# Flat-deck factory delivery robot with screen

## Who needs it and why
- We rent equipment to factories by the month. Customers want a driverless carrier that takes boxes from station to station. An operator picks the destination on its screen.
- Units get loaded carelessly and bumped by trolleys, and they pass through our depot between hirers.

## Load and travel
- 100 kg on a flat deck no more than 450 mm above the floor. A 600 x 400 mm crate must stand fully on it.
- Up to 1 m/s, 8 hours loaded on one charge.
- Indoors on dry floors. Laden, it takes ramps of 1:12 and sills of 5 mm.
- Laden, it stops from full speed within 0.6 m, even when power fails, and then holds on the ramp.
- It notices obstacles at ankle height and table edges ahead. People beside it can see which way is forward.

## Size
- At most 800 long, 550 wide and 1,300 mm high, and at most 65 kg, so two people can load it into a van.
- Turns on the spot in a 1 m aisle.
- Screen usable standing.

## What it must fit
- Our charging docks, which it backs onto: two sprung pins, 275.5 and 300.5 mm above the floor, 43.2 V, 5 A. It may arrive 20 mm off sideways and 5 mm off in height.
- Customers' powered racks: 24 V, up to 16 A.

## Hard use
- A rearward shove of 250 N at the screen bends and breaks nothing.
- One person can push it laden on the level with under 50 N, even when it is stopped or switched off.
- One person changes the battery in 5 minutes, with the robot standing on the floor.
- Any scraped outer panel can be replaced by itself with hand tools.

## Volume and cost
- 200 a year.
- Unit cost below 6,000 euros; all tooling together below 40,000 euros.

---

The 1 m aisle settles the running gear first. If I put the driven axle at the rear, level with the rear casters, the front corners swing about 620 mm from the turning centre, which needs 1.24 m. With the axle near the middle the farthest corner is 410 mm away and the swept circle is about 820 mm. So I use two driven wheels in the middle, steered by their speed difference, and a swivel caster at each corner.

I budget 55 kg for the robot, so 155 kg laden. A 1:12 ramp pulls back with 155 x 9.81 x 0.083, nearly 130 N, and I allow 2 % or 30 N for rolling.

**Grip between four casters**

Six wheels on an uneven floor need springing, or the driven ones hang in the air. Going forwards, the casters touch the floor 224 mm ahead of the axle and 264 mm behind it. At the foot of the ramp the drive wheels must drop 224 x 264 / 488 / 12 = 10.1 mm, and at the crest they rise as much. I give them 13 mm down and 12 mm up.

A rocker from each drive wheel to its front caster would turn payload into grip. It would also add two beams and two loaded pivots, and the casters would move with them. I choose separately sprung wheels, each in a closed module that the depot can swap. An aluminium carrier slides on two 12 mm hardened posts in bronze bushes, between two identical U brackets. The tyre stands 58 mm outboard of the posts and the bush middles are 39 mm apart, so under an upright load the slide would jam only at a friction of 39 / (2 x 58) = 0.34, well above lubricated bronze.

The springs must not lift the empty robot off its casters. That leaves about 465 N, which is 540 N less 75 N of wheels and carriers. Four springs of 1.5 N/mm press with 348 N as fitted and 420 N fully risen. With the wheels' own weight the tyres carry about 420 N, whatever the payload. The laden ramp then asks for a friction of 160 / 420 = 0.38. A dry floor gives that. A wet one may not.

Each wheel must give 160 x 0.0825 / 2 = 6.6 N m on the ramp and 1.2 N m on the level. A geared motor would reach inboard into the suspension and add a gearbox to maintain. I take outer-rotor motors inside the wheels, 5 N m rated and 15 N m peak, so heat limits the climb. If both wheels sit on their bump stops and carry the laden robot, each axle sees 760 N at 30 mm, about 60 MPa across its 14 mm flats. C45 takes that easily. A spring-applied brake of 8 N m in each hub gives 2 x 8 / 0.0825 = 194 N, against 130 N on the ramp.

**Energy and the dock**

The dock's 43.2 V suits twelve lithium iron phosphate cells at 3.6 V each. The pack is 38.4 V and 25 Ah, 960 Wh. It lies low between the rear casters in a tray 82 mm above the floor, and a turning caster wheel misses the tray by about 8 mm. The control board switches the robot off early to save some 10 Wh for the brake release. That is a held button on the rear panel, fed from the pack ahead of the main switch, so it works with the robot off. A sealed converter feeds the 24 V socket.

**A tall screen on a short robot**

The mast stands at the front edge, which leaves 608 x 454 mm of mat behind it for the crate. A mast beside the load would widen the robot. The shove acts 744 mm above the mast's foot: 186 N m. The mast is a box of 1.5 mm steel, 150 x 46 mm, and sees under 30 MPa even beside its service hatch. Four M6 bolts hold it from below. The front pair pulls with about 2.8 kN a bolt on its 33.5 mm lever. The two 20 mm tubes that carry the mast plate see 96 N m each, about 130 MPa. They are S355, like the rest of the tube frame, and the front uprights stand almost directly behind them.

The deck is 4 mm aluminium on cross rails. With the whole 981 N spread over the widest bay, 160 mm clear, it sees 20 MPa. A cross rail alone under it sees about 60 MPa.

For sensing, a lidar looks out of a slot 51 mm high that runs back along both sides and leaves it about 260 degrees. One depth camera looks ahead above the slot. Another looks 40 degrees down from under the screen and covers table edges. Chevrons of light in both sides point forward.

**What 40,000 euros of tooling allows**

Moulded covers over 600 mm long would use up the tooling money at 200 a year. I fold them from 1.2 mm steel, which asks for straight bends and a gently rolled crown at the front. Brackets and mast are also laser-cut and folded, the frame is sawn and welded, and the hubs and carriers are turned and milled. Moulds remain for the tyre and for the two halves of the head, where ABS gives bosses, a bed for the glass and a wall that Wi-Fi passes through. Casters, motors, brakes, sensors, computer and servo drive are bought.

**Cables, building and depot work**

Motor leads leave through the hollow axles and rise in slack loops through 64 x 68 mm openings, so they follow the 25 mm of travel. The mast's cables run in a conduit tied to welded bars. The side and rear covers carry no wires; only the contact strip asked for below will bring a plug to the rear one.

The frame is welded and coated, then gets its casters, drive modules, mast and front. The loaded electronics shelf slides in from the rear, followed by the deck, battery and covers. The deck's front edge sits under the mast's foot flange and four screws hold its rear, so it comes off with the mast in place. For the battery, two screws free the rear cover and two more the stop bar. The pack then slides out rearward.

**Against the brief**

- Payload, crate, deck height: met by these sums; mat top at 378 mm. The crate has only 8 mm to spare lengthways.
- Size: met. The body is 704 x 470 mm; the head overhangs it in front, which makes about 726 mm over all. Height is about 1,155 mm, and width 484 mm while a caster stands crosswise. Swept circle about 820 mm.
- Mass: to be weighed; the drawn pieces add up to about 59 kg without cables. That is 4 kg over the budget, adds under 3 % to the laden sums and leaves 6 kg. The larger battery takes about 2 kg of that, and the cables, the scanner, the contact strip and the mast's joint take more.
- Speed: to be tested; 1 m/s is 116 rpm.
- Eight hours: narrowly missed on paper. 950 Wh at an estimated 120 W is 7.9 h, and a rack drawing its full 384 W cuts that to under 2 h. It needs a 30 Ah pack, (30 x 38.4 - 10) / 120 = 9.5 h; room and about 2 kg have to be found. With the rack that still lasts only 1,142 / 504 = 2.3 h. This stays open: please say what racks draw over a shift.
- Ramp: 6.6 N m exceeds the rated 5 N m, so the longest climb has to be worked out from the motors' heating; grip to be tested.
- Sill: to be tested. From rest, 5 mm needs about 265 N, a little more than the tyres hold at a friction of 0.6, so it needs a rolling start. A 10 mm sill is beyond it.
- Stopping: on the level, 0.33 m electrically at 1.5 m/s². On the brakes alone it is 77.5 J / 194 N = 0.40 m plus their closing time, at a friction of 194 / 420 = 0.46; to be tested. Empty, they brake at 194 / 59 = 3.3 m/s², and the rear casters lift from 2.3; whether it can tip must be calculated before release. Running down the ramp at full speed would miss: the brakes have 194 - 130 + 30 = 94 N left and need 0.8 m. So the controller holds it to 0.6 m/s there, by a tilt sensor on the control board and by the map: 28 J / 94 N = 0.30 m plus closing time, also to be tested. Holding on the ramp: the brakes suffice, 194 N against 130 N, but the tyres need a friction of 130 / 420 = 0.31; to be tested.
- Obstacle sensing and lights: to be tested. Missed for protecting people: the lidar is for navigation and is not a safety-rated scanner. That needs its own assessment. A safety-rated scanner wired to the stop circuit must replace it, in a slot redrawn to suit. It can't see beside the tail, so a contact strip must run across the rear and round its corners, with backing and turning on the spot held to 0.1 m/s there, which stops in 3 mm plus the reaction time.
- Screen: met; middle of the glass at 1,064 mm, about a standing adult's elbow height, leaning back 28 degrees.
- Dock: contact heights match, but at full offset only 21.6 - 20 = 1.6 mm of clear copper is left sideways and 7 - 5 = 2 mm in height. Measure the pins' tips, and enlarge the contacts if they don't fit. Whether the strip clears the dock must be checked on one. Rack supply: the converter's rating is exactly 16 A; its heating at that load, in a vented body without a fan, has yet to be worked out.
- Shove: the mast and the tubes are strong enough by these sums; the bolted foot and the plastic head are to be tested. Missed for a steady push on the empty robot, which tips over rearward at some 100 to 130 N. I estimate that 30 to 40 N on the screen, or about 20 N sideways on the head, already lifts a pair of casters. This is the price of the sprung wheels. The mast needs a sprung joint at its foot that yields rearward and sideways well before the robot tips; its release force and cable run have to be worked out, and tested also with a light crate on the deck, which stands in the mast's way.
- Pushing by hand: about 30 N, to be tested. With a flat pack the brakes release only on the charger, so a release that works without the pack must be added.
- Battery change: four screws and two plugs, three with the contact strip; time to be tested.
- Panels: met. For the sides the rear cover comes off first, and for the front cover the deck as well. Welded to the slot, front cover and nose could only be replaced together with it. So each has two welded tabs with pressed nuts, and two screws from inside the slot hold it to the slot's roof or floor.
- Cost: not costed. Folded covers, one bracket for four places and bought motors and casters serve it. The safety-rated scanner may take a large part of the 6,000 euros, so price it first. The tooling isn't costed either; get quotes for the tyre and head moulds.

The model that follows doesn't have the larger battery, the safety-rated scanner, the contact strip, the mast's joint and the flat-pack brake release yet. Please don't release it for building until all of them are in it.

design.py (build123d, millimetres) builds the pieces and their assembly, and ends with product, the parts list, where each made piece names the folder of its shop programs. Its other words: bodies: what moves as one, the first standing still; joins: how the copies of a body hold; joints: a tree, each at 0 in the pose drawn; stops: copies that meet at the end of a range; rolls: how it runs on the floor; springs: their two ends; order: each copy with the way it comes from, and how far; show: about six seconds of the product at work; along: threaded on before the wire is fixed; carries: the load of its use; yearly: how many are made in a year; spec: the ratings, loads, sizes and flows of such a product; drives: what moves each axis; tools: tool points with their payload; harnesses: wires and cables with their ends, holds and runs, cut to length; tolerances: datums, sizes and fits that matter, by piece. Part 1 of 4:

FILE: design.py
"""Flat-deck factory delivery robot with screen. x runs to the robot's left, y rearward from the drive axle, z up from the floor."""
import functools
from math import asin, atan2, cos, degrees, hypot, radians, sin, tan

from build123d import *


def both(*points):
    """Each place and its twin on the other side of x = 0."""
    return [(side * x, y) for x, y in points for side in (1, -1)]


def corners(across, along, x=0, y=0):
    """Four places in a rectangle about x, y."""
    return [(x + i * across / 2, y + j * along / 2) for j in (-1, 1) for i in (1, -1)]


CLEAR = {3: 3.4, 4: 4.5, 6: 6.6, 8: 8.4}  # clearance holes
WIDE = {4: 5.5, 6: 7.5}  # clearance holes across bends and welds
SINK = {3: 6.7, 4: 9}  # countersinks for ISO 10642
SEAM = 0.8  # between covers

# Body
HALF_W, REAR_Y, CORNER_R, CROWN_R, SKIN = 235, 335, 35, 1350, 1.2
BASE_Z, BASE_T, SPACER, NOSE_SPACER, WALL_SPACER = 127, 3, 30, 12, 25
FLOOR_Z = BASE_Z + BASE_T
SKIRT_Z = BASE_Z - SPACER - SKIN
SLOT_Z, ROOF_Z, SLOT_END_Y = FLOOR_Z + NOSE_SPACER + SKIN, 194, -105
DECK_Z, DECK_T, MAT_T, MAT_INSET = 375, 4, 3, 8
RAIL_Z = DECK_Z - DECK_T
COVER_Z = RAIL_Z - SEAM
BROW_Y, BROW_LEAN, NOSE_Y, NOSE_LEAN = -366, 5, -369, -20
ROLL_LAND, ROLL_LEG = 2, 5  # flats between and after the rolled bends
LINER_TIP, LINER_R, LINER_HOLES, LINER_HOLE_Z = (30, -277), 30, (170, -116), 169
LINER_TABS, TAB_L, TAB_PLAY, PILOT_D, PILOTS = (-212, -90, 90, 212), 12, 0.3, 3.2, both((18, 14))  # these place the sheets for welding
LIP, LIP_X, LIP_GAP, NOSE_LIP_Y = 21, 221, 95, -312  # inner flanges of the covers
SIDE_FIX, LIP_FIX, REAR_FIX_X = (-284, -130, 190), (90, -324), 190
TOP_SCREW, LIGHT_SCREW, ROOF_SCREW = (-135, 361), (108, 204), (-227, 207)  # y and z of the heads on each side cover
SIDE_HOOKS, REAR_HOOK_X, HOOK_T, HOOK_H, HOOK_NIB, HOOK_SLIDE = (-270, 0, 250), 130, 3, 14, (8, 12), 7  # the nib is measured from the skin
COVER_FIX = both(*[(LIP_X, y) for y in SIDE_FIX], LIP_FIX)
NOSE_FIX, GUSSET_Y, GUSSET_T = both((52, -236), (180, -130)), -316, 3
COVER_TAB, TAB_FIX = (24, 50), both((140, -328))  # front cover and nose are screwed to the slot here
LOW_WINDOW, LOW_WINDOW_Z, PANE_T = (86, 22), 209, 1.5
LIGHT_Z, LIGHT_H, CHEVRON, LIGHT_BARS = 167.5, 23, 8, ((-75, -43), (-35, -5), (3, 259))
LIGHT_Y, LIGHT_RAIL_L, LIGHT_FIX, LIGHT_STANDOFF = 88, 384, (-10, 183), (4, 7.1, 12)
DIFFUSER, TAPE, BRACKET_SHEET = (364, 33, 3), (4, 0.8), 1.5
LIGHT_RAIL_X = HALF_W - SKIN - LIGHT_STANDOFF[2] + BRACKET_SHEET

# Frame
TUBE, TUBE_WALL, FRONT_X, BEARER_X = 20, 2, 85, 75
RAIL_X, BACK_Y = (skin - SKIN - WALL_SPACER - TUBE / 2 for skin in (HALF_W, REAR_Y))
FRONT_Y, MID_Y, RAIL_FRONT_Y, BEARER_FRONT_Y = -182, 135, -296, -354
CROSS_YS, REAR_RAIL_Y, CROSS_L = (FRONT_Y, -25, MID_Y + TUBE), BACK_Y - TUBE, 2 * RAIL_X - TUBE
UPRIGHTS = both((FRONT_X, FRONT_Y), (RAIL_X, MID_Y), (RAIL_X, BACK_Y))
BASE_HALF, BASE_YS, BASE_FLANGE, FLANGE_Y, SILL_L, STUB_L, BEAM_L = 232, (-335, 329), 25, 292, 440, 110, 316
REAR_SILL_XS, SILL_Z, GUSSET_Z = (80, 210), BASE_Z - TUBE / 2, RAIL_Z - TUBE
CLEAT_X, CLEAT_W, CLEAT_TAB, CLEAT_FIX = 70, 60, 30, 18
DECK_FIX = both(*[(CLEAT_X + side * CLEAT_FIX, RAIL_Z - TUBE / 2) for side in (1, -1)])
DOWEL, DOWEL_HOLE = (6, 16), 6.1
LUG_L, LUG_W, LUG_T, LUG_HOLE = 40, 16, 4, 30

# Casters
CASTER_X, CASTER_YS, TRAIL, CASTER_D, CASTER_W, FORK_HALF = 160, (-256, 232), 32, 100, 28, 28
CASTER_PLATE, CASTER_HOLES, RACE_D, RACE_Z, SWIVEL_ROOM = (96, 72), (76, 52), 54, 116, 62
CASTERS = both(*[(CASTER_X, y) for y in CASTER_YS])
CASTER_FIX = [p for x, y in CASTERS for p in corners(*CASTER_HOLES, x, y)]

# Suspension
POST_X, POST_Y, POST_END_Z, PIN_D, PIN_HOLE = 132, 33, 20, 8, 8.2
HANGER_W, HANGER_HALF, HANGER_Z, HANGER_T = 56, 90, 36, 4
HANGER_H = BASE_Z - HANGER_Z
HANGER_FIX, HANGER_FOOT, NUT_ROOM = (16, 108), 30, 13
HANGER_BOLTS = [(side * HANGER_FIX[0], side * HANGER_FIX[1]) for side in (1, -1)]  # turned over, a bracket takes the other diagonal
POST_D, BUSH_D, BUSH_L, DROP, RISE, DROP_T, PAD_T = 12, 16, 16, 13, 12, 4, 3  # the foot of a 1:12 ramp takes 10.1 of the drop
POST_PLAY, POST_FLATS = 0.06, (7, 9)  # d7; spanner flats, across and long
PIN_CLIP, SPRING_CLIP, SPRING_SEAT = (6, 12, 0.7), (9, 18.5, 1.1), (13, 24, 2.5)  # DIN 6799 and ISO 7089
BRIDGE_Z = FLOOR_Z + HANGER_H
CARRIER_XS, CARRIER_HALF, CARRIER_R, AXLE_SLOT, LEAD_NOTCH = (-12, 28), 48, 4, 17.1, (16, 5.5)  # from the posts
CARRIER_ZS = (HANGER_Z + HANGER_T + DROP_T + DROP, BASE_Z - PAD_T - RISE)
CAP, CAP_X, CAP_GAP, CAP_FIX, CAP_TAP, KEY_HOLE = (32, 41, 12), 12, 1, (16, 29), 15, 7
SPRING_WIRE, SPRING_D, SPRING_COILS, SPRING_FREE = 2, 18, 26, 154  # 1.5 N/mm: 67 N dropped, 87 as fitted, 105 risen, so that four never lift the empty chassis
PIN_CLIP_Z, SPRING_CLIP_Z = HANGER_Z - 2, BRIDGE_Z - HANGER_T - 5
SPRING_L = SPRING_CLIP_Z - SPRING_SEAT[2] - CARRIER_ZS[1]

# Hub motor: z runs outward along the axle from the middle of the tyre
TRACK_X, TYRE_D, TYRE_W, TYRE_EDGE, RIM_D = 190, 165, 46, 12, 135
HUB_D, HUB_Z, BOSS_D, BOSS_Z = 104, 36, 44, 41
AXLE_Z = TYRE_D / 2
RIM_Z, ROTOR_D, ROTOR_Z, POCKET_D, POCKET_Z = -19, 116, 18, 90, 33
RIM_GROOVE, RIM_GROOVE_ZS = (4, 1.5), (-4, 10)  # wide and deep; they key the tyre
ROTOR_BORE = ROTOR_D + 0.05  # room for the adhesive
BEARING, COLLAR_Z, WAVE = (17, 35, 10), -10, (17.5, 22, 0.6)  # 6003
BEARING_ZS = (COLLAR_Z - WAVE[2] - BEARING[2], 26)
SEAL, LID_Z, LID_BOSS_D, LID_PCD, LID_SCREWS, LID_TAP = (17, 28, 5), -27, 48, 126, 6, 10
AXLE_END, AXLE_FLATS, AXLE_BORE, COLLAR_D, STATOR_BORE, STATOR_SEAT_Z = -62, 14, 9, 22, 20, 2
FLAT_END = POST_X + CARRIER_XS[1] - TRACK_X
LEAD_HOLE, LEAD_SINK, LEAD_Z, KEY, KEY_Z, KEY_DEPTH = 8, 10.4, -4, (6, 14), 14, 3.5  # DIN 6885 key
LEAD_SEAL = (6, AXLE_BORE, 10)
STATOR_D, STACK_ZS, TEETH, MAGNETS, AIR_GAP, SPIDER_D = 102, (-11, 11), 27, 30, 0.5, 34
READ_HEAD, READ_HEAD_AT = (8, 14, 11.5), (27, 0, STATOR_SEAT_Z + 1)
BRAKE_D, BRAKE_BORE, BRAKE_ZS, BRAKE_FLANGE, BRAKE_FIX, BRAKE_LEAD = 86, 58, (15, 32), 3, corners(32, 32), (0, 23)
BRAKE_LEAD_BOND = (-12, 16, STATOR_SEAT_Z - 1.5)
DISC_D, DISC_ZS, SQUARE, SQUARE_R = 76, (27.5, 30), 44, 8  # the brake's disc floats on a square of the shell

# Battery
TRAY_HALF, TRAY_Z, TRAY_T = 81, 82, 2
BATTERY, BATTERY_Y = (150, 240, 150), 154
BATTERY_Z = TRAY_Z + TRAY_T + PAD_T
TRAY_FIX = both((94, -105), (94, 0), (94, 105))
STRAP_YS, STRAP_W, STRAP_FIX, FELT_T, FELT_SQUEEZE = (-60, 60), 30, 92, 8, 1
FELT_Z = BATTERY_Z + BATTERY[2] - FELT_SQUEEZE
PACK_SOCKET, PACK_FUSE, PACK_DATA, PACK_HANDLE = (-50, 125), (-50, 95), (50, 125), (100, 28, 65)
PACK_Y = BATTERY_Y + BATTERY[1] / 2
STOP_HALF, STOP_FIX_X, STOP_T, STOP_SQUEEZE = 70, 100, 3, 0.5
STOP_Y = PACK_Y + PAD_T - STOP_SQUEEZE

# Equipment shelf
SHELF_Z, SHELF_T, SHELF_HALF, SHELF_YS, STANDOFF = BRIDGE_Z + SPACER, 2, 176, (-166, 326), 10
SHELF_TOP = SHELF_Z + SHELF_T
LUG_X = RAIL_X - TUBE / 2 - LUG_HOLE
SHELF_FIX = both((FRONT_X, FRONT_Y + TUBE / 2 + LUG_HOLE), (POST_X, 0), (LUG_X, MID_Y), (LUG_X, BACK_Y))
COMPUTER, COMPUTER_AT, COMPUTER_FIX = (130, 104, 42), (0, -100), corners(146, 64)
SERVO, SERVO_AT, SERVO_FIX = (130, 80, 32), (0, 90), corners(146, 56)
CONVERTER, CONVERTER_AT, CONVERTER_FIX = (64, 74, 32), (-118, 66), corners(48, 88)
RESISTOR, RESISTOR_AT, RESISTOR_FIX = (24, 50, 20), (16, 230), [(0, -31), (0, 31)]
UNIT_FIX = [(x + i, y + j) for (x, y), holes in ((COMPUTER_AT, COMPUTER_FIX), (SERVO_AT, SERVO_FIX), (CONVERTER_AT, CONVERTER_FIX), (RESISTOR_AT, RESISTOR_FIX)) for i, j in holes]
EAR_T, PORT_Z, BOARD_T, BOARD_R = 2, 16, 1.6, 3
LAN_X, USB_X, PHASE_X, ENCODER_X, BRAKE_Y, BUS_X, CONVERTER_X = 14, 42, 53, 32, 28, 45, 13
POWER_BOARD, POWER_AT, POWER_FIX = (150, 90), (-78, 218), corners(140, 80) + [(0, -40), (0, 40)]
CONTROL_BOARD, CONTROL_AT, CONTROL_FIX = (100, 80), (85, 218), corners(90, 70)
CONVERTER_HEADER, HEADER_PEG = (-50, -32), (3.48, -8.47)  # Mega-Fit, on the power board
BOARD_FIX = [(x + i, y + j) for (x, y), holes in ((POWER_AT, POWER_FIX), (CONTROL_AT, CONTROL_FIX)) for i, j in holes]
GROMMET_HOLE, GROMMET_BORE = 25, 20
GROMMETS = both((ENCODER_X, -16), (100, 292))
RAIL_TIE_X, MOUNT_H, TIE_SLOTS = 70, 4.5, both((4.5, 0))
TIES = {"left motor": (ENCODER_X, -41, 0), "right motor": (-ENCODER_X, -41, 0),
        "brake 1": (0, 24, 90), "brake 2": (-79, 36, 0), "brake 3": (-84, 148, 0), "release 1": (68, 270, 90), "release 2": (-8, 274, 90),
        **{f"{name} {k}": (x, y, 0) for name, x, ys in (("computer", -162, (110, 30, -50)), ("outlet", -162, (185, 240)), ("serial", 100, (120, 35, -50)), ("lidar", 118, (110, -15, -120)), ("mast", 148, (110, -15, -120)))
           for k, y in enumerate(ys, 1)}}

# Service panel
PANEL_Y, PANEL_T, PANEL_HALF, PANEL_TOP, PANEL_FIX = 330, 2, 170, 346, both((62, 316), (160, 316))
PANEL_WINDOW, PANEL_WINDOW_Z, PANEL_ROWS, VENT, VENT_PITCH = (320, 82), 301, (288, 328), (56, 4), (70, 12)
RELEASE_AT, SWITCH_AT, SOCKET_AT, OUTLET_AT = ((x, PANEL_ROWS[0]) for x in (135, 85, -85, -135))
INFRARED_AT, SONARS = (0, PANEL_ROWS[1]), both((135, PANEL_ROWS[1]))
BARREL, SWITCH_BARREL, BARREL_L = 16, 22, 24
CONTACT, CONTACT_PITCH, CONTACT_FIX, BLOCK, BLOCK_Z, BLOCK_FIX = (70, 14, 3), 25, 25, (108, 52, 4), PANEL_ROWS[0], 47

# Lidar and cameras
LIDAR_Y, LIDAR_D, LIDAR_BASE = -316, 48, 60
LIDAR_Z, LIDAR_FIX, CRADLE_T, CRADLE_FIX = 109, corners(40, 40), 2, corners(100, 24, 0, 4)
CAMERA, CAMERA_EARS, CAMERA_TAPS, CAMERA_PLUG_X, LOW_CAMERA_Y = (78, 18, 14), 44, 15, 25, -330
TONGUE_W, TONGUE_TIE_Z, TIE_NOTCH = 14, 264, (5, 2)  # where the lower camera's lead is tied

# Mast
MAST_HALF, MAST_YS, MAST_T, MAST_R = 75, (-349, -303), 1.5, 2
MAST_Y = sum(MAST_YS) / 2
FOOT, FOOT_Y, COLLAR_TOP, COLLAR_T, COLLAR_R, COLLAR_GAP = (216, 72, 3), -318, 426, 2.5, 2, 0.7
FOOT_FIX, FOOT_DOWELS, SOLE_HOLE, FOOT_HOLE, MAST_PLATE_T = corners(104, 24), both((45, 0)), 6.2, (70, 28), 8
FOOT_Z = RAIL_Z + MAST_PLATE_T
MAST_Z = FOOT_Z + FOOT[2]
HOOD_Z, HOOD_TILT, HOOD_L, HOOD_R, HOOD_WINDOW, HOOD_WINDOW_AT = 941, 40, 55, 12, (122, 40), 27
HOOD_CAMERA_V, HOOD_DEPTH, HOOD_BRACKET, PLUG_ROOM, PANE_FRAME, PANE_LEDGE = -7, 17, (42, 2), 26, (144, 44), 3
HATCH, HATCH_Z, HATCH_LAP = (108, 260), 855, 13  # in the mast's back
HATCH_FIX = both(*[(61, HATCH_Z + k * 120) for k in (-1, 0, 1)])
BAR_Y, BAR_ZS, BAR_TIES, BAR_FIX, BEARER_BAR_Y = -330, (758, 890), (28, 50), 14, -255  # two tie bars in the mast, and one under its bearers

# Head: x across, y up the glass from its middle, z out of the glass
HEAD_AT, HEAD_LEAN, HEAD, HEAD_V, HEAD_R = (0, -354, 1064), 28, (196, 160, 45), 5, 16
GLASS, GLASS_R, BUTTON_X, BUTTON_N = (188, 108, 2), 5, 40, -22
HEAD_WALL, LEDGE_N, HEAD_PLAY, PANEL_LCD, BUTTON_HOLE = 3, 4.5, 0.6, (165, 100, 5), 16.5
DRAFT = 1
GLASS_BED = (GLASS[0] + 1, GLASS[1] + 1, GLASS_R + 0.5)
BACK_N, LCD_N = HEAD_WALL - HEAD[2], -GLASS[2] - PANEL_LCD[2]
LCD_FIX, LCD_BOSS = corners(120, 84), 6
BOSS_N = LCD_N - LCD_BOSS
INSERT_HOLE, INSERT_BOSS, WELL_D, WELL_T, RIB_X, RIB_T, RIB_H = (4, 7), 8, 7, 2, 72, 2.2, 25
HEAD_FIX, CLAMP_FIX, SEAT_FIX = corners(168, 132, 0, HEAD_V), corners(2 * LCD_FIX[0][0], 120), corners(124, 54, 0, -27)
SEAT_VS, SEAT_T, NECK, NECK_V = (-66, 9), 4, (96, 40), -38
INTERFACE, INTERFACE_AT, INTERFACE_BOSS, SPEAKER_AT, SPEAKER_D = (80, 56), (18, 42), 7, (-52, 50), 28
INTERFACE_FIX = corners(72, 48, *INTERFACE_AT)
INTERFACE_SOCKETS = {"network": (-5, -18, (16, 20, 14), (0, -1)), "display": (21, -24, (18, 8, 5), (0, -1)),
                     "supply": (-23, -24, (8, 8, 6), (0, -1)), "speaker": (-36, 10, (8, 6, 4), (-1, 0))}  # place, size and way out
AERIAL_SOCKETS, LCD_SOCKET = both((35, -15)), (-10, -35)
AERIAL, AERIAL_AT, HEAD_TIE = (10, 40, 0.4), both((84, -20)), (-36, -4)

LOW, HIGH = (Align.CENTER, Align.CENTER, Align.MIN), (Align.CENTER, Align.CENTER, Align.MAX)
CUT = Mode.SUBTRACT
FLIP = Rot(180, 0, 0)
BROW = Plane(Pos(0, BROW_Y, DECK_Z) * Rot(BROW_LEAN, 0, 0))
NOSE = Plane(Pos(0, NOSE_Y, SKIRT_Z) * Rot(NOSE_LEAN, 0, 0))
ON_HEAD = Pos(HEAD_AT) * Rot(90 - HEAD_LEAN, 0, 0)
ON_HOOD = Pos(0, MAST_YS[0], HOOD_Z) * Rot(90 + HOOD_TILT, 0, 0) * Pos(0, HOOD_WINDOW_AT, 0)


def spot(place, x=0, y=0, z=0):
    """A point of a placed piece, in the robot's frame."""
    return [round(v, 3) for v in (place * Pos(x, y, z)).position]


def way(place, x=0, y=0, z=0):
    """A direction of a placed piece, in the robot's frame."""
    return [round(v, 6) for v in (place * Pos(x, y, z)).position - place.position]


def folded(plane, line, t, r=None):
    """The section of a sheet that lies to the left of line, bent with the inside radius r."""
    r = r or t
    near = [Vector(p) for p in line]
    ways = [(b - a).normalized() for a, b in zip(near, near[1:])]
    lefts = [Vector(-w.Y, w.X) for w in ways]
    far = [p + (a + b) * (t / (1 + a.dot(b))) for p, a, b in zip(near, lefts[:1] + lefts, lefts + lefts[-1:])]
    outside = [a.cross(b).Z > 0 for a, b in zip(ways, ways[1:])]
    with BuildSketch(plane) as sketch:
        with BuildLine():
            FilletPolyline(near, radius=[r + t if out else r for out in outside])
            FilletPolyline(far, radius=[r if out else r + t for out in outside])
            Line(near[0], far[0])
            Line(near[-1], far[-1])
        make_face()
    return sketch.sketch


def hat(plane, half, depth, foot, t):
    """A top-hat section that hangs from its two feet: half and depth are outside sizes."""
    return folded(plane, [(-half - foot, -t), (-half, -t), (-half, -depth), (half, -depth), (half, -t), (half + foot, -t)], t)


def outline(plane, points):
    with BuildSketch(plane) as sketch:
        with BuildLine():
            Polyline(points, close=True)
        make_face()
    return sketch.sketch


def rounded(plane, w, h, r, at=(0, 0)):
    with BuildSketch(plane) as sketch:
        with Locations(at):
            RectangleRounded(w, h, r)
    return sketch.sketch


def hexagon(z, flats):
    with BuildSketch(Plane.XY.offset(z)) as sketch:
        RegularPolygon(flats / 2, 6, major_radius=False)
    return sketch.sketch


CROWN_TURN = asin((HALF_W - CORNER_R) / hypot(CROWN_R - CORNER_R, ROLL_LAND)) - atan2(ROLL_LAND, CROWN_R - CORNER_R)
PROW_DEPTH = CROWN_R * (1 - cos(CROWN_TURN)) + ROLL_LAND * sin(CROWN_TURN) + CORNER_R * cos(CROWN_TURN) + ROLL_LEG


def prow(plane, inset, depth):
    """The crowned front with its two corners, inset from the skin, back to depth behind its apex."""
    with BuildSketch(plane) as sketch:
        with BuildLine():
            r = CROWN_R - inset
            x, y = r * sin(CROWN_TURN), CROWN_R - r * cos(CROWN_TURN)
            land = PolarLine((x, y), ROLL_LAND, degrees(CROWN_TURN))
            corner = JernArc(land @ 1, land % 1, CORNER_R - inset, 90 - degrees(CROWN_TURN))
            Line(corner @ 1, (HALF_W - inset, depth))
            mirror(about=Plane.YZ)
            ThreePointArc((-x, y), (0, inset), (x, y))
            Line((inset - HALF_W, depth), (HALF_W - inset, depth))
        make_face()
    return sketch.sketch


def inside_prow(plane, z):
    """The level section of the room inside a leaning front cover."""
    with BuildPart() as room:
        extrude(prow(plane, SKIN, 400), 300, both=True)
    return Face.make_rect(1200, 1200, Plane.XY.offset(z)) & room.part


def seam_y(plane, z):
    """Where the side cover begins behind a leaning front cover."""
    edge = plane.from_local_coords((0, PROW_DEPTH + SEAM, 0))
    return edge.Y + (z - edge.Z) * plane.z_dir.Y / plane.z_dir.Z


# ---------------------------------------------------------------- frame

def make_base_plate():
    with BuildPart() as p:
        low = FLOOR_Z - BASE_FLANGE
        extrude(folded(Plane.XZ, [(BASE_HALF, low), (BASE_HALF, FLOOR_Z), (-BASE_HALF, FLOOR_Z), (-BASE_HALF, low)], BASE_T), FLANGE_Y, both=True)
        extrude(rounded(Plane.XY.offset(BASE_Z), 2 * BASE_HALF - 6 * BASE_T, BASE_YS[1] - BASE_YS[0], 28, (0, sum(BASE_YS) / 2)), BASE_T)
        openings = [(90, TYRE_D, 6, at) for at in both((TRACK_X + 18, 0))]  # wheels
        openings += [(64, 68, 14, at) for at in both((76, -36))]  # the motor leads swing free in these over the whole travel
        openings += [(BATTERY[0] + 4, 2 * BATTERY[1] + 8, 6, (0, PACK_Y)), (LIDAR_BASE + 4, 150, 24, (0, LIDAR_Y + 15))]  # open to the rear and to the front
        for w, h, r, at in openings:
            extrude(rounded(Plane.XY.offset(low), w, h, r, at), BASE_FLANGE, mode=CUT)
        with Locations(corners(2 * POST_X, 2 * POST_Y)):
            Hole(SPRING_SEAT[1] / 2 + 1.5)
        with Locations(UPRIGHTS):  # pegs through these place the uprights for welding
            Hole(TUBE / 2 - TUBE_WALL)
        with Locations(MODULE_DOWELS):
            Hole(DOWEL[0] / 2)
        with Locations(CASTER_FIX + LOWER_BOLTS + UPPER_BOLTS):
            Hole(CLINCH[6][0] / 2)
        with Locations(NUTS_ABOVE + NUTS_BELOW):
            Hole(CLINCH[4][0] / 2)
    return p.part


def tube(length, nuts=()):
    """Square tube along y, with holes for rivet nuts in its top wall."""
    with BuildPart() as p:
        with BuildSketch(Plane.XZ):
            RectangleRounded(TUBE, TUBE, TUBE_WALL + 1)
            RectangleRounded(TUBE - 2 * TUBE_WALL, TUBE - 2 * TUBE_WALL, 1, mode=CUT)
        extrude(amount=length, dir=(0, 1, 0))
        for y in nuts:
            with Locations((0, y, TUBE / 2)):
                CounterSinkHole(RIVET_NUT[0] / 2, RIVET_NUT[1] / 2, TUBE / 2, counter_sink_angle=90)
    return p.part


def make_upright():
    return tube(RAIL_Z - TUBE - FLOOR_Z)


def make_sill():
    return tube(SILL_L)


def make_stub_sill():
    return tube(STUB_L)


def make_axle_beam():  # backs both bump stops
    return tube(BEAM_L)


def make_rear_sill():  # one each side of the battery's way out
    return tube(REAR_SILL_XS[1] - REAR_SILL_XS[0], SILL_NUTS)


def make_long_rail():
    return tube(BACK_Y + TUBE / 2 - RAIL_FRONT_Y, RAIL_NUTS)


def make_cross_rail():
    return tube(CROSS_L)


def make_rear_rail():
    return tube(CROSS_L, CLEAT_NUTS)


def make_mast_bearer():
    return tube(FRONT_Y - TUBE / 2 - BEARER_FRONT_Y)


def foot_plate(shape, t, bolt, dowel_hole):
    """One of the plates under the mast, with the four bolts, the two dowels and the cable way."""
    with BuildPart() as p:
        extrude(shape, t, dir=(0, 0, 1))
        extrude(rounded(Plane.XY, *FOOT_HOLE, 10), t, mode=CUT)
        with Locations(FOOT_FIX):
            Hole(bolt / 2)
        with Locations(FOOT_DOWELS):
            Hole(dowel_hole / 2)
    return p.part


def mast_bay(plane, play=0):
    """What the mast plate takes of the deck, from the rear of the foot flange forward."""
    return rounded(plane, 2 * (BEARER_X + play), 4 * FOOT[1] + 2 * play, 3, (0, FOOT_Y - 1.5 * FOOT[1]))


def make_mast_plate():
    with BuildSketch() as shape:
        add(prow(Plane((0, BROW_Y - MAST_Y, 0)), 0, 2 * FOOT[1]))
        add(mast_bay(Plane((0, -MAST_Y, 0))), mode=Mode.INTERSECT)
    return foot_plate(shape.sketch, MAST_PLATE_T, CLEAR[6], DOWEL[0])


def make_shelf_lug():
    with BuildPart() as p:
        with BuildSketch() as s:
            Rectangle(LUG_W, LUG_L, align=(Align.CENTER, Align.MIN))
            fillet(s.vertices().group_by(Axis.Y)[-1], 4)
        extrude(amount=-LUG_T)
        with Locations((0, LUG_HOLE)):
            Hole(4 / 2)
    return p.part


def hook(reach):
    """A cover's top flange lies on its arm, behind its nib. reach: from the rail to the outside of the cover."""
    tip, heel = (reach - inset for inset in HOOK_NIB)
    with BuildPart() as p:
        extrude(outline(Plane.XZ, [(0, -HOOK_H), (tip, -4), (tip, SKIN + 0.3), (heel, SKIN + 0.3), (heel, 0), (0, 0)]), HOOK_T / 2, both=True)
    return p.part


def make_side_hook():
    return hook(HALF_W - RAIL_X - TUBE / 2)


def make_rear_hook():
    return hook(REAR_Y - REAR_RAIL_Y - TUBE / 2)


def make_deck():
    """With its mat, it slides out rearward from under the foot flange; the mast stays."""
    with BuildPart() as p:
        extrude(prow(Plane((0, BROW_Y, 0)), 0, REAR_Y - BROW_Y), DECK_T, dir=(0, 0, -1))
        fillet(p.edges().filter_by(Axis.Z).group_by(Axis.Y)[-1], CORNER_R)
        extrude(mast_bay(Plane.XY, SEAM), -DECK_T, mode=CUT)
        with Locations(both((CLEAT_X, REAR_RAIL_Y + (TUBE + DECK_T) / 2))):  # for the tabs of the cleats
            Box(CLEAT_TAB + TAB_PLAY, DECK_T + TAB_PLAY, DECK_T, align=HIGH, mode=CUT)
    return p.part


def make_deck_cleat():
    with BuildPart() as p:
        with BuildSketch() as s:
            Rectangle(CLEAT_W, TUBE)
            fillet(s.vertices().group_by(Axis.Y)[-1], 4)
            Rectangle(CLEAT_TAB, TUBE / 2 + DECK_T - 1, align=(Align.CENTER, Align.MAX))
            with Locations(both((CLEAT_FIX, 0))):
                Circle(WIDE[4] / 2, mode=CUT)
        extrude(amount=DECK_T)
    return p.part


def make_deck_mat():
    with BuildPart() as p:
        extrude(prow(Plane((0, BROW_Y - 2, 0)), MAT_INSET, REAR_Y - BROW_Y - MAT_INSET + 2), MAT_T, dir=(0, 0, 1))
        fillet(p.edges().filter_by(Axis.Z).group_by(Axis.Y)[-1], CORNER_R - MAT_INSET)
        extrude(mast_bay(Plane.XY, SEAM), MAT_T, mode=CUT)
    return p.part


# ---------------------------------------------------------------- covers

def front_skin(plane, low, high):
    with BuildPart() as p:
        extrude(prow(plane, 0, PROW_DEPTH), 300, both=True)
        extrude(prow(plane, SKIN, PROW_DEPTH + 1), 300, both=True, mode=CUT)
        split(bisect_by=Plane.XY.offset(low), keep=Keep.TOP)
        split(bisect_by=Plane.XY.offset(high), keep=Keep.BOTTOM)
    return p.part


ON_LOW_WINDOW = BROW.location * Pos(0, 0, (LOW_WINDOW_Z - DECK_Z) / cos(radians(BROW_LEAN)))


def make_front_cover():
    with BuildPart() as p:
        add(front_skin(BROW, ROOF_Z, COVER_Z))
        with BuildSketch(Plane(ON_LOW_WINDOW * Rot(90, 0, 0))):
            SlotOverall(*LOW_WINDOW)
        extrude(amount=5, both=True, mode=CUT)
    return p.part


def make_nose_cover():
    return front_skin(NOSE, SKIRT_Z, SLOT_Z)


def make_nose_lip():  # closes the nose's lower edge, where the weld is ground round, and props it on the frame
    with BuildPart() as p:
        extrude(inside_prow(NOSE, SKIRT_Z + SKIN), SKIN, dir=(0, 0, -1))
        split(bisect_by=Plane.XZ.offset(-NOSE_LIP_Y), keep=Keep.TOP)
        extrude(rounded(Plane.XY.offset(SKIRT_Z), 2 * LIDAR_BASE + 2, LIDAR_BASE + 4, 4, (0, LIDAR_Y)), SKIN, mode=CUT)
        with Locations(CASTERS[:2]):
            Hole(SWIVEL_ROOM)
        with Locations(both(LIP_FIX)):
            Hole(WIDE[4] / 2)
    return p.part


def liner_line(back=0):
    end = HALF_W - SKIN - SEAM
    return [(-end, SLOT_END_Y + back), (-LINER_TIP[0], LINER_TIP[1] + back), (LINER_TIP[0], LINER_TIP[1] + back), (end, SLOT_END_Y + back)]


def on_liner(xs, z):
    """Places in the middle of the liner's sheet, with x along it."""
    (x0, y0), (x1, y1) = liner_line()[2:]
    slope = atan2(y1 - y0, x1 - x0)
    return [Pos(x, y0 + (abs(x) - x0) * tan(slope), z) * Rot(0, 0, degrees(slope if x > 0 else -slope)) * Pos(0, SKIN / 2) for x in xs]


def behind_liner(z):
    line = liner_line(7)
    return outline(Plane.XY.offset(z), [(-HALF_W, line[0][1]), *line, (HALF_W, line[0][1]), (HALF_W, REAR_Y), (-HALF_W, REAR_Y)])


def make_slot_floor():
    with BuildPart() as p:
        top = Plane.XY.offset(SLOT_Z)
        extrude(inside_prow(NOSE, SLOT_Z), SKIN, dir=(0, 0, -1))
        extrude(behind_liner(SLOT_Z), SKIN, both=True, mode=CUT)
        for x, y in NOSE_FIX:
            extrude(rounded(top, 18, 50, 4, (x, y - 17)), -SKIN)
        extrude(rounded(top, LIDAR_BASE + 2, LIDAR_BASE + 2, 4, (0, LIDAR_Y)), -SKIN, mode=CUT)
        with Locations(NOSE_FIX + TAB_FIX):
            Hole(WIDE[4] / 2)
        with Locations(on_liner(LINER_TABS, SLOT_Z)):
            Box(TAB_L + TAB_PLAY, SKIN + TAB_PLAY, 2 * SKIN, mode=CUT)
    return p.part


def make_slot_roof():
    with BuildPart() as p:
        extrude(inside_prow(BROW, ROOF_Z), SKIN, dir=(0, 0, 1))
        extrude(behind_liner(ROOF_Z), SKIN, both=True, mode=CUT)
        (y, z), wall, ear = ROOF_SCREW, HALF_W - SKIN, 9
        with Locations((wall, y, ROOF_Z), (-wall, y, ROOF_Z)):  # an ear each side takes a screw of the side cover
            Box(6 * SKIN, 2 * (ear + SKIN), SKIN, align=LOW, mode=CUT)
        extrude(folded(Plane.XZ.offset(-y), [(-wall, z + ear), (-wall, ROOF_Z), (wall, ROOF_Z), (wall, z + ear)], SKIN), ear, both=True)
        with Locations(Plane.YZ), Locations(ROOF_SCREW):
            Hole(CLINCH[4][0] / 2)
        with Locations(on_liner(LINER_TABS, ROOF_Z)):
            Box(TAB_L + TAB_PLAY, SKIN + TAB_PLAY, 2 * SKIN, mode=CUT)
        with Locations(TAB_FIX):
            Hole(WIDE[4] / 2)
        with Locations((0, LOW_CAMERA_Y)), Locations(PILOTS):
            Hole(PILOT_D / 2)
    return p.part


def make_slot_liner():
    with BuildPart() as p:
        extrude(folded(Plane.XY.offset(SLOT_Z), liner_line(), SKIN, LINER_R), ROOF_Z - SLOT_Z, dir=(0, 0, 1))
        with Locations(on_liner(LINER_TABS, SLOT_Z - SKIN)):
            Box(TAB_L, SKIN, ROOF_Z - SLOT_Z + 2 * SKIN, align=LOW)
        with Locations(on_liner(LINER_HOLES, LINER_HOLE_Z)):
            Cylinder(4 / 2, 2 * SKIN, rotation=(90, 0, 0), mode=CUT)
    return p.part


def make_cover_gusset():
    with BuildPart() as p:
        extrude(inside_prow(BROW, GUSSET_Z), GUSSET_T, dir=(0, 0, 1))
        extrude(rounded(Plane.XY.offset(GUSSET_Z), 80, 60, 5, (RAIL_X + 15, GUSSET_Y - 22)), GUSSET_T, mode=Mode.INTERSECT)
        with Locations((RAIL_X, GUSSET_Y, GUSSET_Z)):
            Hole(WIDE[4] / 2)
    return p.part


def cover_tab(plane, z, up):
    """It carries a nut inside a front cover, against the slot's roof or floor; the screw comes from the slot."""
    x, y = TAB_FIX[0]
    with BuildPart() as p:
        extrude(inside_prow(plane, z), GUSSET_T, dir=(0, 0, up))
        extrude(rounded(Plane.XY.offset(z), *COVER_TAB, 4, (x, y - 15)), up * GUSSET_T, mode=Mode.INTERSECT)
        with Locations((x, y, z)):
            Hole(CLINCH[4][0] / 2)
    return p.part


def make_roof_tab():
    return cover_tab(BROW, ROOF_Z + SKIN, 1)


def make_nose_tab():
    return cover_tab(NOSE, SLOT_Z - SKIN, -1)


def hook_slot(place):
    """An L in a top flange, with x out of the skin: the cover is pushed on over the nib, and then slid along -y."""
    half, near, far = HOOK_T / 2 + 1, 1 - HOOK_NIB[0], -1 - HOOK_NIB[1]
    return outline(Plane(place), [(-LIP, -HOOK_SLIDE - half), (near, -HOOK_SLIDE - half), (near, half), (far, half), (far, half - HOOK_SLIDE), (-LIP, half - HOOK_SLIDE)])


@functools.cache
def make_left_cover():
    bend = 2 * SKIN
    with BuildPart() as p:
        inner, end = HALF_W - LIP, REAR_Y - CORNER_R - ROLL_LEG - SEAM
        extrude(folded(Plane.XZ, [(inner, SKIRT_Z), (HALF_W, SKIRT_Z), (HALF_W, COVER_Z), (inner, COVER_Z)], SKIN), REAR_Y, both=True)
        toe, brow = seam_y(NOSE, SKIRT_Z + bend), seam_y(BROW, COVER_Z - bend)
        extrude(outline(Plane.YZ, [(toe, SKIRT_Z - 1), (end, SKIRT_Z - 1), (end, COVER_Z + 1), (brow, COVER_Z + 1), (brow, COVER_Z - bend), (seam_y(BROW, ROOF_Z), ROOF_Z),
                                   (SLOT_END_Y, ROOF_Z), (SLOT_END_Y, SLOT_Z), (seam_y(NOSE, SLOT_Z), SLOT_Z), (toe, SKIRT_Z + bend)]), HALF_W + 1, both=True, mode=Mode.INTERSECT)
        with Locations((HALF_W, 0, SKIRT_Z)):  # no flange beside the drive wheel
            Box(3 * LIP, 2 * LIP_GAP, bend + 1, align=LOW, mode=CUT)
            Box(SKIN, 2 * (LIP_GAP - SKIN), bend + 1, align=(Align.MAX, Align.CENTER, Align.MIN))  # bend reliefs
        with Locations([(CASTER_X, y, SKIRT_Z) for y in CASTER_YS]):  # the casters swing through here
            Hole(SWIVEL_ROOM, bend)
        low, high = LIGHT_Z - LIGHT_H / 2, LIGHT_Z + LIGHT_H / 2
        for tip, tail in LIGHT_BARS:
            extrude(outline(Plane.YZ.offset(HALF_W), [(tip, LIGHT_Z), (tip + CHEVRON, low), (tail + CHEVRON, low), (tail, LIGHT_Z), (tail + CHEVRON, high), (tip + CHEVRON, high)]), bend, both=True, mode=CUT)
        with Locations([(LIP_X, y, SKIRT_Z) for y in SIDE_FIX]):
            Hole(WIDE[4] / 2, bend)
        with Locations(Plane.YZ.offset(HALF_W)), Locations(TOP_SCREW, LIGHT_SCREW, ROOF_SCREW):
            Hole(WIDE[4] / 2, bend)
        for y in SIDE_HOOKS:
            extrude(hook_slot(Pos(HALF_W, y, COVER_Z)), SKIN, both=True, mode=CUT)
    return p.part


def make_right_cover():
    with BuildPart() as p:
        add(make_left_cover())
        mirror(about=Plane.YZ, mode=Mode.REPLACE)
    return p.part


def make_rear_cover():
    with BuildPart() as p:
        with BuildSketch(Plane.XY.offset(SKIRT_Z)):
            RectangleRounded(2 * HALF_W, 2 * REAR_Y, CORNER_R)
            RectangleRounded(2 * (HALF_W - SKIN), 2 * (REAR_Y - SKIN), CORNER_R - SKIN, mode=CUT)
        extrude(amount=COVER_Z - SKIRT_Z)
        split(bisect_by=Plane.XZ.offset(CORNER_R + ROLL_LEG - REAR_Y), keep=Keep.BOTTOM)
        half = HALF_W - CORNER_R - 4
        with Locations((0, REAR_Y, SKIRT_Z), (0, REAR_Y, COVER_Z)):
            Box(2 * (half + SKIN), 10, 4 * SKIN + 2, mode=CUT)
        extrude(folded(Plane.YZ, [(REAR_Y - LIP, SKIRT_Z), (REAR_Y, SKIRT_Z), (REAR_Y, COVER_Z), (REAR_Y - LIP, COVER_Z)], SKIN), half, both=True)
        with BuildSketch(Plane.XZ.offset(-REAR_Y)):
            with Locations((0, PANEL_WINDOW_Z)):
                RectangleRounded(*PANEL_WINDOW, 8)
            with Locations((0, 215)), GridLocations(*VENT_PITCH, 4, 5):
                SlotOverall(*VENT)
            with Locations(both((REAR_FIX_X, SILL_Z))):
                Circle(WIDE[4] / 2)
        extrude(amount=SKIN, mode=CUT)
        for x, y in both((REAR_HOOK_X, REAR_Y)):
            extrude(hook_slot(Pos(x, y, COVER_Z) * Rot(0, 0, 90)), SKIN, both=True, mode=CUT)
    return p.part


def make_lower_window():
    with BuildPart() as p:
        with BuildSketch(), Locations((0, CROWN_R)):
            Circle(CROWN_R - SKIN)
            Circle(CROWN_R - SKIN - PANE_T, mode=CUT)
        extrude(amount=LOW_WINDOW[1], both=True)
        with Locations((0, 0, 2)):
            Box(LOW_WINDOW[0] + 18, 20, LOW_WINDOW[1] + 8, mode=Mode.INTERSECT)
    return p.part


def make_light_diffuser():
    with BuildPart() as p:
        extrude(rounded(Plane.YZ, *DIFFUSER[:2], 3), -DIFFUSER[2])
    return p.part


def make_foam_tape():
    with BuildPart() as p:
        Box(TAPE[0], DIFFUSER[0] - 8, TAPE[1], align=LOW)
    return p.part


def make_light_rail():
    with BuildPart() as p:
        high = LIGHT_Z - FLOOR_Z
        extrude(folded(Plane.XZ, [(LIGHT_FIX[0] - 8, 0), (0, 0), (0, high + 16)], BRACKET_SHEET), LIGHT_RAIL_L / 2, both=True)
        y, z = LIGHT_SCREW[0] - LIGHT_Y, LIGHT_SCREW[1] - FLOOR_Z
        extrude(rounded(Plane.YZ, 2 * y + 20, 40, 5, (0, z - 10)), -BRACKET_SHEET)
        with Locations(Plane.YZ), Locations(both((y, z))):  # the standoff goes in the rearward one
            Hole(LIGHT_STANDOFF[1] / 2)
        extrude(rounded(Plane.YZ, LIGHT_RAIL_L - 36, 2 * (high - 8.5), 5), 30, both=True, mode=CUT)  # the drive wheel comes out under it
        with Locations(Plane.YZ), Locations((0, high)):
            Hole(8 / 2)
        with Locations([(LIGHT_FIX[0], side * LIGHT_FIX[1]) for side in (1, -1)]):
            Hole(WIDE[4] / 2)
    return p.part


def make_led_strip():
    with BuildPart() as p:
        Box(1, 360, 14, align=(Align.MIN, Align.CENTER, Align.CENTER))
        with Locations(Plane.YZ), GridLocations(16, 1, 22, 1):
            Box(5, 5, 2.5, align=LOW)
    return p.part


# ---------------------------------------------------------------- casters

def make_caster_plate():
    with BuildPart() as p:
        extrude(rounded(Plane.XY.offset(BASE_Z), *CASTER_PLATE, 8), -3)
        with Locations((0, 0, RACE_Z)):
            Cylinder(RACE_D / 2, BASE_Z - RACE_Z, align=LOW)
        chamfer(p.edges().group_by(Axis.Z)[0], 2)
        with Locations([(x, y, BASE_Z) for x, y in corners(*CASTER_HOLES)]):
            Hole(7 / 2)
    return p.part


def make_caster_fork():
    axle, crown = CASTER_D / 2, RACE_Z - 6
    with BuildPart() as p:
        with BuildSketch(Plane.YZ) as side:
            Polygon((-RACE_D / 2, crown), (-RACE_D / 2, crown - 6), (TRAIL - 5, axle - 9), (TRAIL + 9, axle - 9), (TRAIL + 9, crown), align=None)
            fillet(side.vertices().group_by(Axis.Y)[0], 7)
        extrude(amount=FORK_HALF, both=True)
        extrude(folded(Plane.XZ, [(FORK_HALF, 0), (FORK_HALF, crown), (-FORK_HALF, crown), (-FORK_HALF, 0)], 4, 1), CASTER_D, both=True, mode=Mode.INTERSECT)
        with Locations((0, 0, crown)):
            Cylinder(RACE_D / 2 - 5, RACE_Z - crown, align=LOW)
        with Locations(Plane.YZ), Locations((TRAIL, axle)):
            Cylinder(8 / 2, 2 * FORK_HALF)
        with BuildSketch(Plane.YZ.offset(FORK_HALF), Plane.YZ.offset(-FORK_HALF - 4)), Locations((TRAIL, axle)):
            RegularPolygon(6, 6, major_radius=False)
        extrude(amount=4)
    return p.part


def make_caster_wheel():
    with BuildPart() as p:
        Cylinder(CASTER_D / 2, CASTER_W)
        fillet(p.edges().filter_by(GeomType.CIRCLE), CASTER_W / 2 - 1)
        Cylinder(14 / 2, 2 * FORK_HALF - 8.4)
        Hole(8.1 / 2)
    return p.part


# ---------------------------------------------------------------- suspension

def make_suspension_bracket():
    with BuildPart() as p:
        extrude(hat(Plane.YZ, HANGER_HALF, HANGER_H, HANGER_FOOT, HANGER_T), HANGER_W / 2, both=True)
        with Locations(HANGER_BOLTS):
            Hole(WIDE[6] / 2)
        with Locations([(x, -y) for x, y in HANGER_BOLTS]):  # clear of the other bracket's nuts
            Hole(NUT_ROOM / 2)
        with Locations((0, HANGER_FIX[1])):
            Hole(DOWEL_HOLE / 2)
        with BuildSketch(), Locations((0, -HANGER_FIX[1])):
            SlotOverall(DOWEL_HOLE + 3, DOWEL_HOLE, rotation=90)
        extrude(amount=-HANGER_T, mode=CUT)
        with Locations((0, POST_Y), (0, -POST_Y)):
            Hole(PIN_HOLE / 2)
        Hole(4 / 2)  # carries the shelf on the upper bracket
        with BuildSketch(), Locations((0, CAP_FIX[1] / 2), (0, -CAP_FIX[1] / 2)):  # a key reaches the cap screws, whichever way round it is fitted
            SlotCenterToCenter(2 * CAP_X - CAP_FIX[0], KEY_HOLE)
            with Locations(both((CAP_X + CAP_FIX[0] / 2, 0))):
                Circle(KEY_HOLE / 2)
        extrude(amount=-HANGER_H, mode=CUT)
    return p.part


def post_profile():
    """From the lower end to the upper: pin, ground shank and M8 thread."""
    low, top = HANGER_Z + HANGER_T + 1 - POST_END_Z, BRIDGE_Z - HANGER_T - POST_END_Z
    pin, r, end = PIN_D / 2, POST_D / 2, top + 16
    return [(pin - 0.8, 0), (pin, 0.8), (pin, low), (r - 0.5, low), (r, low + 0.5), (r, top - 0.5), (r - 0.5, top), (pin, top), (pin, end - 1), (pin - 1, end)]


POST_GROOVES = [(z - POST_END_Z, d, t + 0.05) for z, (d, _, t) in ((PIN_CLIP_Z, PIN_CLIP), (SPRING_CLIP_Z, SPRING_CLIP))]  # place, diameter, width


def make_guide_post():
    with BuildPart() as p:
        profile = [(min(r, (POST_D - POST_PLAY) / 2), z) for r, z in post_profile()]
        revolve(outline(Plane.XZ, [(0, 0), *profile, (0, profile[-1][1])]), Axis.Z)
        for z, d, wide in POST_GROOVES:  # two clips keep spring, carrier and lower bracket together off the robot
            with Locations((0, 0, z)):
                add(ring(d, 2 * POST_D, wide), mode=CUT)
        with Locations(both(((POST_FLATS[0] + PIN_D) / 2, 0))):
            Box(PIN_D, PIN_D, POST_FLATS[1], align=LOW, mode=CUT)
    return p.part


def make_wheel_carrier():
    low, high = (z - AXLE_Z for z in CARRIER_ZS)
    seat = CAP_GAP - AXLE_FLATS / 2
    with BuildPart() as p:
        extrude(rounded(Plane.XY.offset(low), CARRIER_XS[1] - CARRIER_XS[0], 2 * CARRIER_HALF, CARRIER_R, (sum(CARRIER_XS) / 2, 0)), high - low)
        with Locations((0, 0, low)):
            Box(80, CAP[1] + 1, seat - low, align=LOW, mode=CUT)
            Box(80, AXLE_SLOT, AXLE_FLATS / 2 - low, align=LOW, mode=CUT)
        extrude(rounded(Plane.XY.offset(high), 30, *LEAD_NOTCH, (CAP_X - CAP[0] / 2 - 15, 0)), low - high, mode=CUT)  # the leads rise here
        with Locations((0, POST_Y), (0, -POST_Y)):
            Hole(BUSH_D / 2)
        chamfer(p.edges().filter_by(GeomType.CIRCLE).filter_by(lambda e: abs(e.radius - BUSH_D / 2) < 0.01), 0.5)
        with Locations([(x, y, seat) for x, y in corners(*CAP_FIX, CAP_X)]):
            Cylinder(6 / 2, CAP_TAP, align=LOW, mode=CUT)
            Cylinder(5 / 2, CAP_TAP + 3, align=LOW, mode=CUT)
    return p.part


def make_axle_cap():
    with BuildPart() as p:
        extrude(rounded(Plane.XY, *CAP[:2], CARRIER_R), -CAP[2])
        with Locations(corners(*CAP_FIX)):
            Hole(CLEAR[6] / 2)
    return p.part


def ring(bore, outside, length):
    with BuildPart() as p:
        Cylinder(outside / 2, length, align=LOW)
        Hole(bore / 2)
    return p.part


def pad(w, h, t):
    with BuildPart() as p:
        extrude(rounded(Plane.XY, w, h, 3), t)
    return p.part


def make_guide_bush():
    return ring(POST_D + 0.01, BUSH_D + 0.04, BUSH_L)  # s7 outside; the bore closes to H7 as it is pressed in


def make_suspension_spring():
    return ring(SPRING_D - 2 * SPRING_WIRE, SPRING_D, SPRING_L)


def make_drop_buffer():
    return ring(POST_D + 0.5, 24, DROP_T)


def make_bump_pad():
    return pad(28, 36, PAD_T)

# ---------------------------------------------------------------- hub motor

def shell_profiles():
    """Outside, from the boss to the rim; inside, from the rim to the floor behind the bearing."""
    boss, hub, rim, side = BOSS_D / 2, HUB_D / 2, RIM_D / 2, TYRE_W / 2
    rotor, seat, floor = ROTOR_BORE / 2, BEARING[1] / 2 + 0.01, BEARING_ZS[1] + BEARING[2]  # H7, with retaining compound: a press fit would let go in the warm aluminium
    outside = [(boss - 1, BOSS_Z), (boss, BOSS_Z - 1), (boss, HUB_Z), (hub - 2, HUB_Z), (hub, HUB_Z - 2), (hub, side), (rim - 0.5, side), (rim, side - 0.5), (rim, RIM_Z)]
    inside = [(rotor + 0.5, RIM_Z), (rotor, RIM_Z + 0.5), (rotor, ROTOR_Z), (POCKET_D / 2, ROTOR_Z), (POCKET_D / 2, BEARING_ZS[1]),
              (seat + 0.5, BEARING_ZS[1]), (seat, BEARING_ZS[1] + 0.5), (seat, floor), (15, floor), (15, floor + 2)]
    return outside, inside


def make_hub_shell():
    outside, inside = shell_profiles()
    with BuildPart() as p:
        revolve(outline(Plane.XZ, [(0, BOSS_Z), *outside, *inside, (0, inside[-1][1])]), Axis.Z)
        with Locations([(0, 0, z) for z in RIM_GROOVE_ZS]):
            add(ring(RIM_D - 2 * RIM_GROOVE[1], TYRE_D, RIM_GROOVE[0]), mode=CUT)
        with BuildSketch(Plane.XY.offset(BEARING_ZS[1])):
            Circle(POCKET_D / 2)
            RectangleRounded(SQUARE, SQUARE, SQUARE_R, mode=CUT)
        extrude(amount=POCKET_Z - BEARING_ZS[1], mode=CUT)
        with Locations((0, 0, RIM_Z)), PolarLocations(LID_PCD / 2, LID_SCREWS):
            Cylinder(4 / 2, LID_TAP, align=LOW, mode=CUT)
            Cylinder(3.3 / 2, LID_TAP + 2, align=LOW, mode=CUT)
    return p.part


def cover_profiles():
    """The weather side from its hub to the rim, the motor side likewise, and the bore from the motor side."""
    boss, rim, spigot, top = LID_BOSS_D / 2, RIM_D / 2 - 0.3, ROTOR_BORE / 2 - 0.03, COLLAR_Z
    seat, floor = BEARING[1] / 2 + 0.01, BEARING_ZS[0]  # H7, with retaining compound
    weather = [(boss - 1, LID_Z), (boss, LID_Z + 1), (boss, -TYRE_W / 2), (rim - 0.5, -TYRE_W / 2), (rim, 0.5 - TYRE_W / 2)]
    motor = [(boss - 0.5, top), (boss, top - 0.5), (boss, RIM_Z + 2.5), (spigot - 0.5, RIM_Z + 2.5), (spigot, RIM_Z + 2), (spigot, RIM_Z), (rim, RIM_Z)]
    bore = [(seat + 0.5, top), (seat, top - 0.5), (seat, floor), (SEAL[1] / 2 + 1, floor), (SEAL[1] / 2, floor - 1), (SEAL[1] / 2, LID_Z)]
    return weather, motor, bore


def make_hub_cover():
    weather, motor, bore = cover_profiles()
    with BuildPart() as p:
        revolve(outline(Plane.XZ, weather + motor[::-1] + bore), Axis.Z)
        with PolarLocations(LID_PCD / 2, LID_SCREWS):
            Hole(CLEAR[4] / 2)
    return p.part


def make_tyre():
    """Vulcanised onto the blasted and primed rim."""
    with BuildPart() as p:
        Cylinder(TYRE_D / 2, TYRE_W)
        fillet(p.edges().filter_by(GeomType.CIRCLE), TYRE_EDGE)
        Hole(RIM_D / 2)
        with Locations((0, 0, RIM_Z)):  # clear of the cover
            Cone(RIM_D / 2 + 2, RIM_D / 2, RIM_Z + TYRE_W / 2, align=HIGH, mode=CUT)
        with Locations([(0, 0, z) for z in RIM_GROOVE_ZS]):
            add(ring(RIM_D - 2 * RIM_GROOVE[1], RIM_D + 2, RIM_GROOVE[0]))
    return p.part


def axle_profiles():
    """From the clamped end to the collar, and from the outer end to the collar."""
    r, seat, collar = (BEARING[0] - 0.01) / 2, (STATOR_BORE + 0.04) / 2, COLLAR_D / 2  # g6 and s6: the inner rings stand still under their load, so shell and cover may pull off
    inner, end = COLLAR_Z, BEARING_ZS[1] + BEARING[2]
    return ([(r - 1, AXLE_END), (r, AXLE_END + 1), (r, inner), (collar, inner)],
            [(r - 0.5, end), (r, end - 0.5), (r, BEARING_ZS[1]), (seat - 0.3, BEARING_ZS[1]), (seat, BEARING_ZS[1] - 0.6), (seat, STATOR_SEAT_Z), (collar, STATOR_SEAT_Z)])


def make_hub_axle():
    clamped, outer = axle_profiles()
    with BuildPart() as p:
        revolve(outline(Plane.XZ, [(0, AXLE_END), *clamped, *outer[::-1], (0, outer[0][1])]), Axis.Z)
        Cylinder(AXLE_BORE / 2, -AXLE_END, align=HIGH, mode=CUT)
        with Locations([(x, y, FLAT_END) for x, y in both((AXLE_FLATS / 2 + 5, 0))]):
            Box(10, 20, FLAT_END - AXLE_END, align=HIGH, mode=CUT)
        with Locations([Pos(side * COLLAR_D / 2, 0, LEAD_Z) * Rot(0, side * 90, 0) for side in (1, -1)]):
            CounterSinkHole(LEAD_HOLE / 2, LEAD_SINK / 2, COLLAR_D / 2, counter_sink_angle=90)
        with BuildSketch(Plane.YZ.offset(STATOR_BORE / 2 - KEY_DEPTH)), Locations((0, KEY_Z)):
            SlotOverall(KEY[1], KEY[0], rotation=90)
        extrude(amount=KEY[0], mode=CUT)
    return p.part


def make_stator_key():
    with BuildPart() as p:
        with BuildSketch(Plane.YZ):
            SlotOverall(KEY[1], KEY[0], rotation=90)
        extrude(amount=KEY[0])
    return p.part


def make_motor_stator():
    stack, middle = STACK_ZS[1] - STACK_ZS[0], sum(STACK_ZS) / 2
    with BuildPart() as p:
        with BuildSketch(Plane.XY.offset(STACK_ZS[0])):
            Circle(STATOR_D / 2)
            Circle(STATOR_D / 2 - 3, mode=CUT)
            with PolarLocations(STATOR_D / 2, TEETH, 180 / TEETH):
                Rectangle(8, 2, mode=CUT)
        extrude(amount=stack)
        with Locations((0, 0, middle)), PolarLocations(42.5, TEETH):  # wound teeth
            Box(12, 8, stack + 7)
        revolve(outline(Plane.XZ, [(STATOR_BORE / 2, STATOR_SEAT_Z), (33, STATOR_SEAT_Z), (33, STACK_ZS[0]), (37, STACK_ZS[0]), (37, STACK_ZS[1]), (33, STACK_ZS[1]),
                                   (33, STATOR_SEAT_Z + 4), (28, STATOR_SEAT_Z + 4), (28, BRAKE_ZS[0]), (SPIDER_D / 2, BRAKE_ZS[0]), (SPIDER_D / 2, 23), (STATOR_BORE / 2, 23)]), Axis.Z)
        with Locations([(x, y, BRAKE_ZS[0]) for x, y in BRAKE_FIX]):
            Hole(4 / 2, 11)
        with Locations(BRAKE_LEAD):
            Hole(6 / 2)
        with Locations(READ_HEAD_AT):  # the seat that clocks the encoder to the winding
            Box(READ_HEAD[0] + 0.1, READ_HEAD[1] + 0.1, READ_HEAD[2], align=HIGH, mode=CUT)
        with Locations((STATOR_BORE / 2, 0, KEY_Z)):
            Box(5.6, KEY[0], 30, mode=CUT)
        with Locations((-30, 0, LEAD_Z + 2)):  # phase terminals
            Box(8, 14, 10)
    return p.part


def make_motor_rotor():
    bore = STATOR_D / 2 + AIR_GAP
    with BuildPart() as p:
        with BuildSketch(Plane.XY.offset(STACK_ZS[0])):
            Circle(bore + 3)
            Circle(bore, mode=CUT)
            with PolarLocations(bore, MAGNETS):
                Rectangle(8, 1.5, mode=CUT)
        extrude(amount=STACK_ZS[1] - STACK_ZS[0])
        revolve(outline(Plane.XZ, [(bore + 2.8, STACK_ZS[0] - 2), (ROTOR_D / 2, STACK_ZS[0] - 2), (ROTOR_D / 2, ROTOR_Z - 1), (ROTOR_D / 2 - 1, ROTOR_Z), (bore + 2.8, ROTOR_Z)]), Axis.Z)
    return p.part


def make_encoder_ring():
    with BuildPart() as p:
        add(ring(LID_BOSS_D + 0.1, 60, 7))
        chamfer(p.edges().filter_by(GeomType.CIRCLE).group_by(Axis.Z)[0], 0.6)
    return p.part


def make_encoder_head():
    with BuildPart() as p:
        Box(*READ_HEAD, align=HIGH)
    return p.part


def make_brake_body():  # magnet, springs, armature and end plate
    (low, high), pilot, bore, rim, slot = BRAKE_ZS, SPIDER_D / 2 + 0.05, BRAKE_BORE / 2, BRAKE_D / 2, DISC_D / 2 + 1
    armature, plate = DISC_ZS[0] - 0.1, DISC_ZS[1] + 0.1
    with BuildPart() as p:
        revolve(outline(Plane.XZ, [(pilot, low + 0.5), (pilot + 0.5, low), (rim - 7, low), (rim - 7, low + 1), (rim, low + 1), (rim, high), (bore, high), (bore, plate), (slot, plate), (slot, armature),
                                   (bore, armature), (bore, low + BRAKE_FLANGE), (pilot, low + BRAKE_FLANGE)]), Axis.Z)
        with Locations(BRAKE_FIX):
            Hole(CLEAR[4] / 2)
    return p.part


def make_brake_disc():
    with BuildPart() as p:
        with BuildSketch(Plane.XY.offset(DISC_ZS[0])):
            Circle(DISC_D / 2)
            RectangleRounded(SQUARE + 0.15, SQUARE + 0.15, SQUARE_R, mode=CUT)
        extrude(amount=DISC_ZS[1] - DISC_ZS[0])
        chamfer(p.faces().sort_by(Axis.Z)[-1].inner_wires()[0].edges(), 0.5)
    return p.part


def bearing_ring(bore, outside):
    with BuildPart() as p:
        add(ring(bore, outside, BEARING[2]))
        chamfer(p.edges().filter_by(GeomType.CIRCLE).filter_by(lambda e: round(2 * e.radius, 2) in BEARING[:2]), 0.3)
    return p.part


# ---------------------------------------------------------------- battery

def make_battery_tray():
    """Open to the rear, where the pack slides out."""
    half = BATTERY[1] / 2
    with BuildPart() as p:
        extrude(hat(Plane.XZ, TRAY_HALF, BASE_Z - TRAY_Z, 21, TRAY_T), half - 2, both=True)
        low, end = TRAY_Z - BASE_Z, half + TRAY_T
        extrude(folded(Plane.YZ, [(-end, low + 30), (-end, low), (0, low)], TRAY_T), TRAY_HALF - 3 * TRAY_T, both=True)
        with Locations(TRAY_FIX):
            Hole(WIDE[4] / 2)
        with Locations(both(*[(STRAP_FIX, y) for y in STRAP_YS])):  # clear of the straps' nuts
            Hole(10 / 2)
    return p.part


def make_battery_pad():
    return pad(BATTERY[0] - 4, BATTERY[1] - 8, PAD_T)
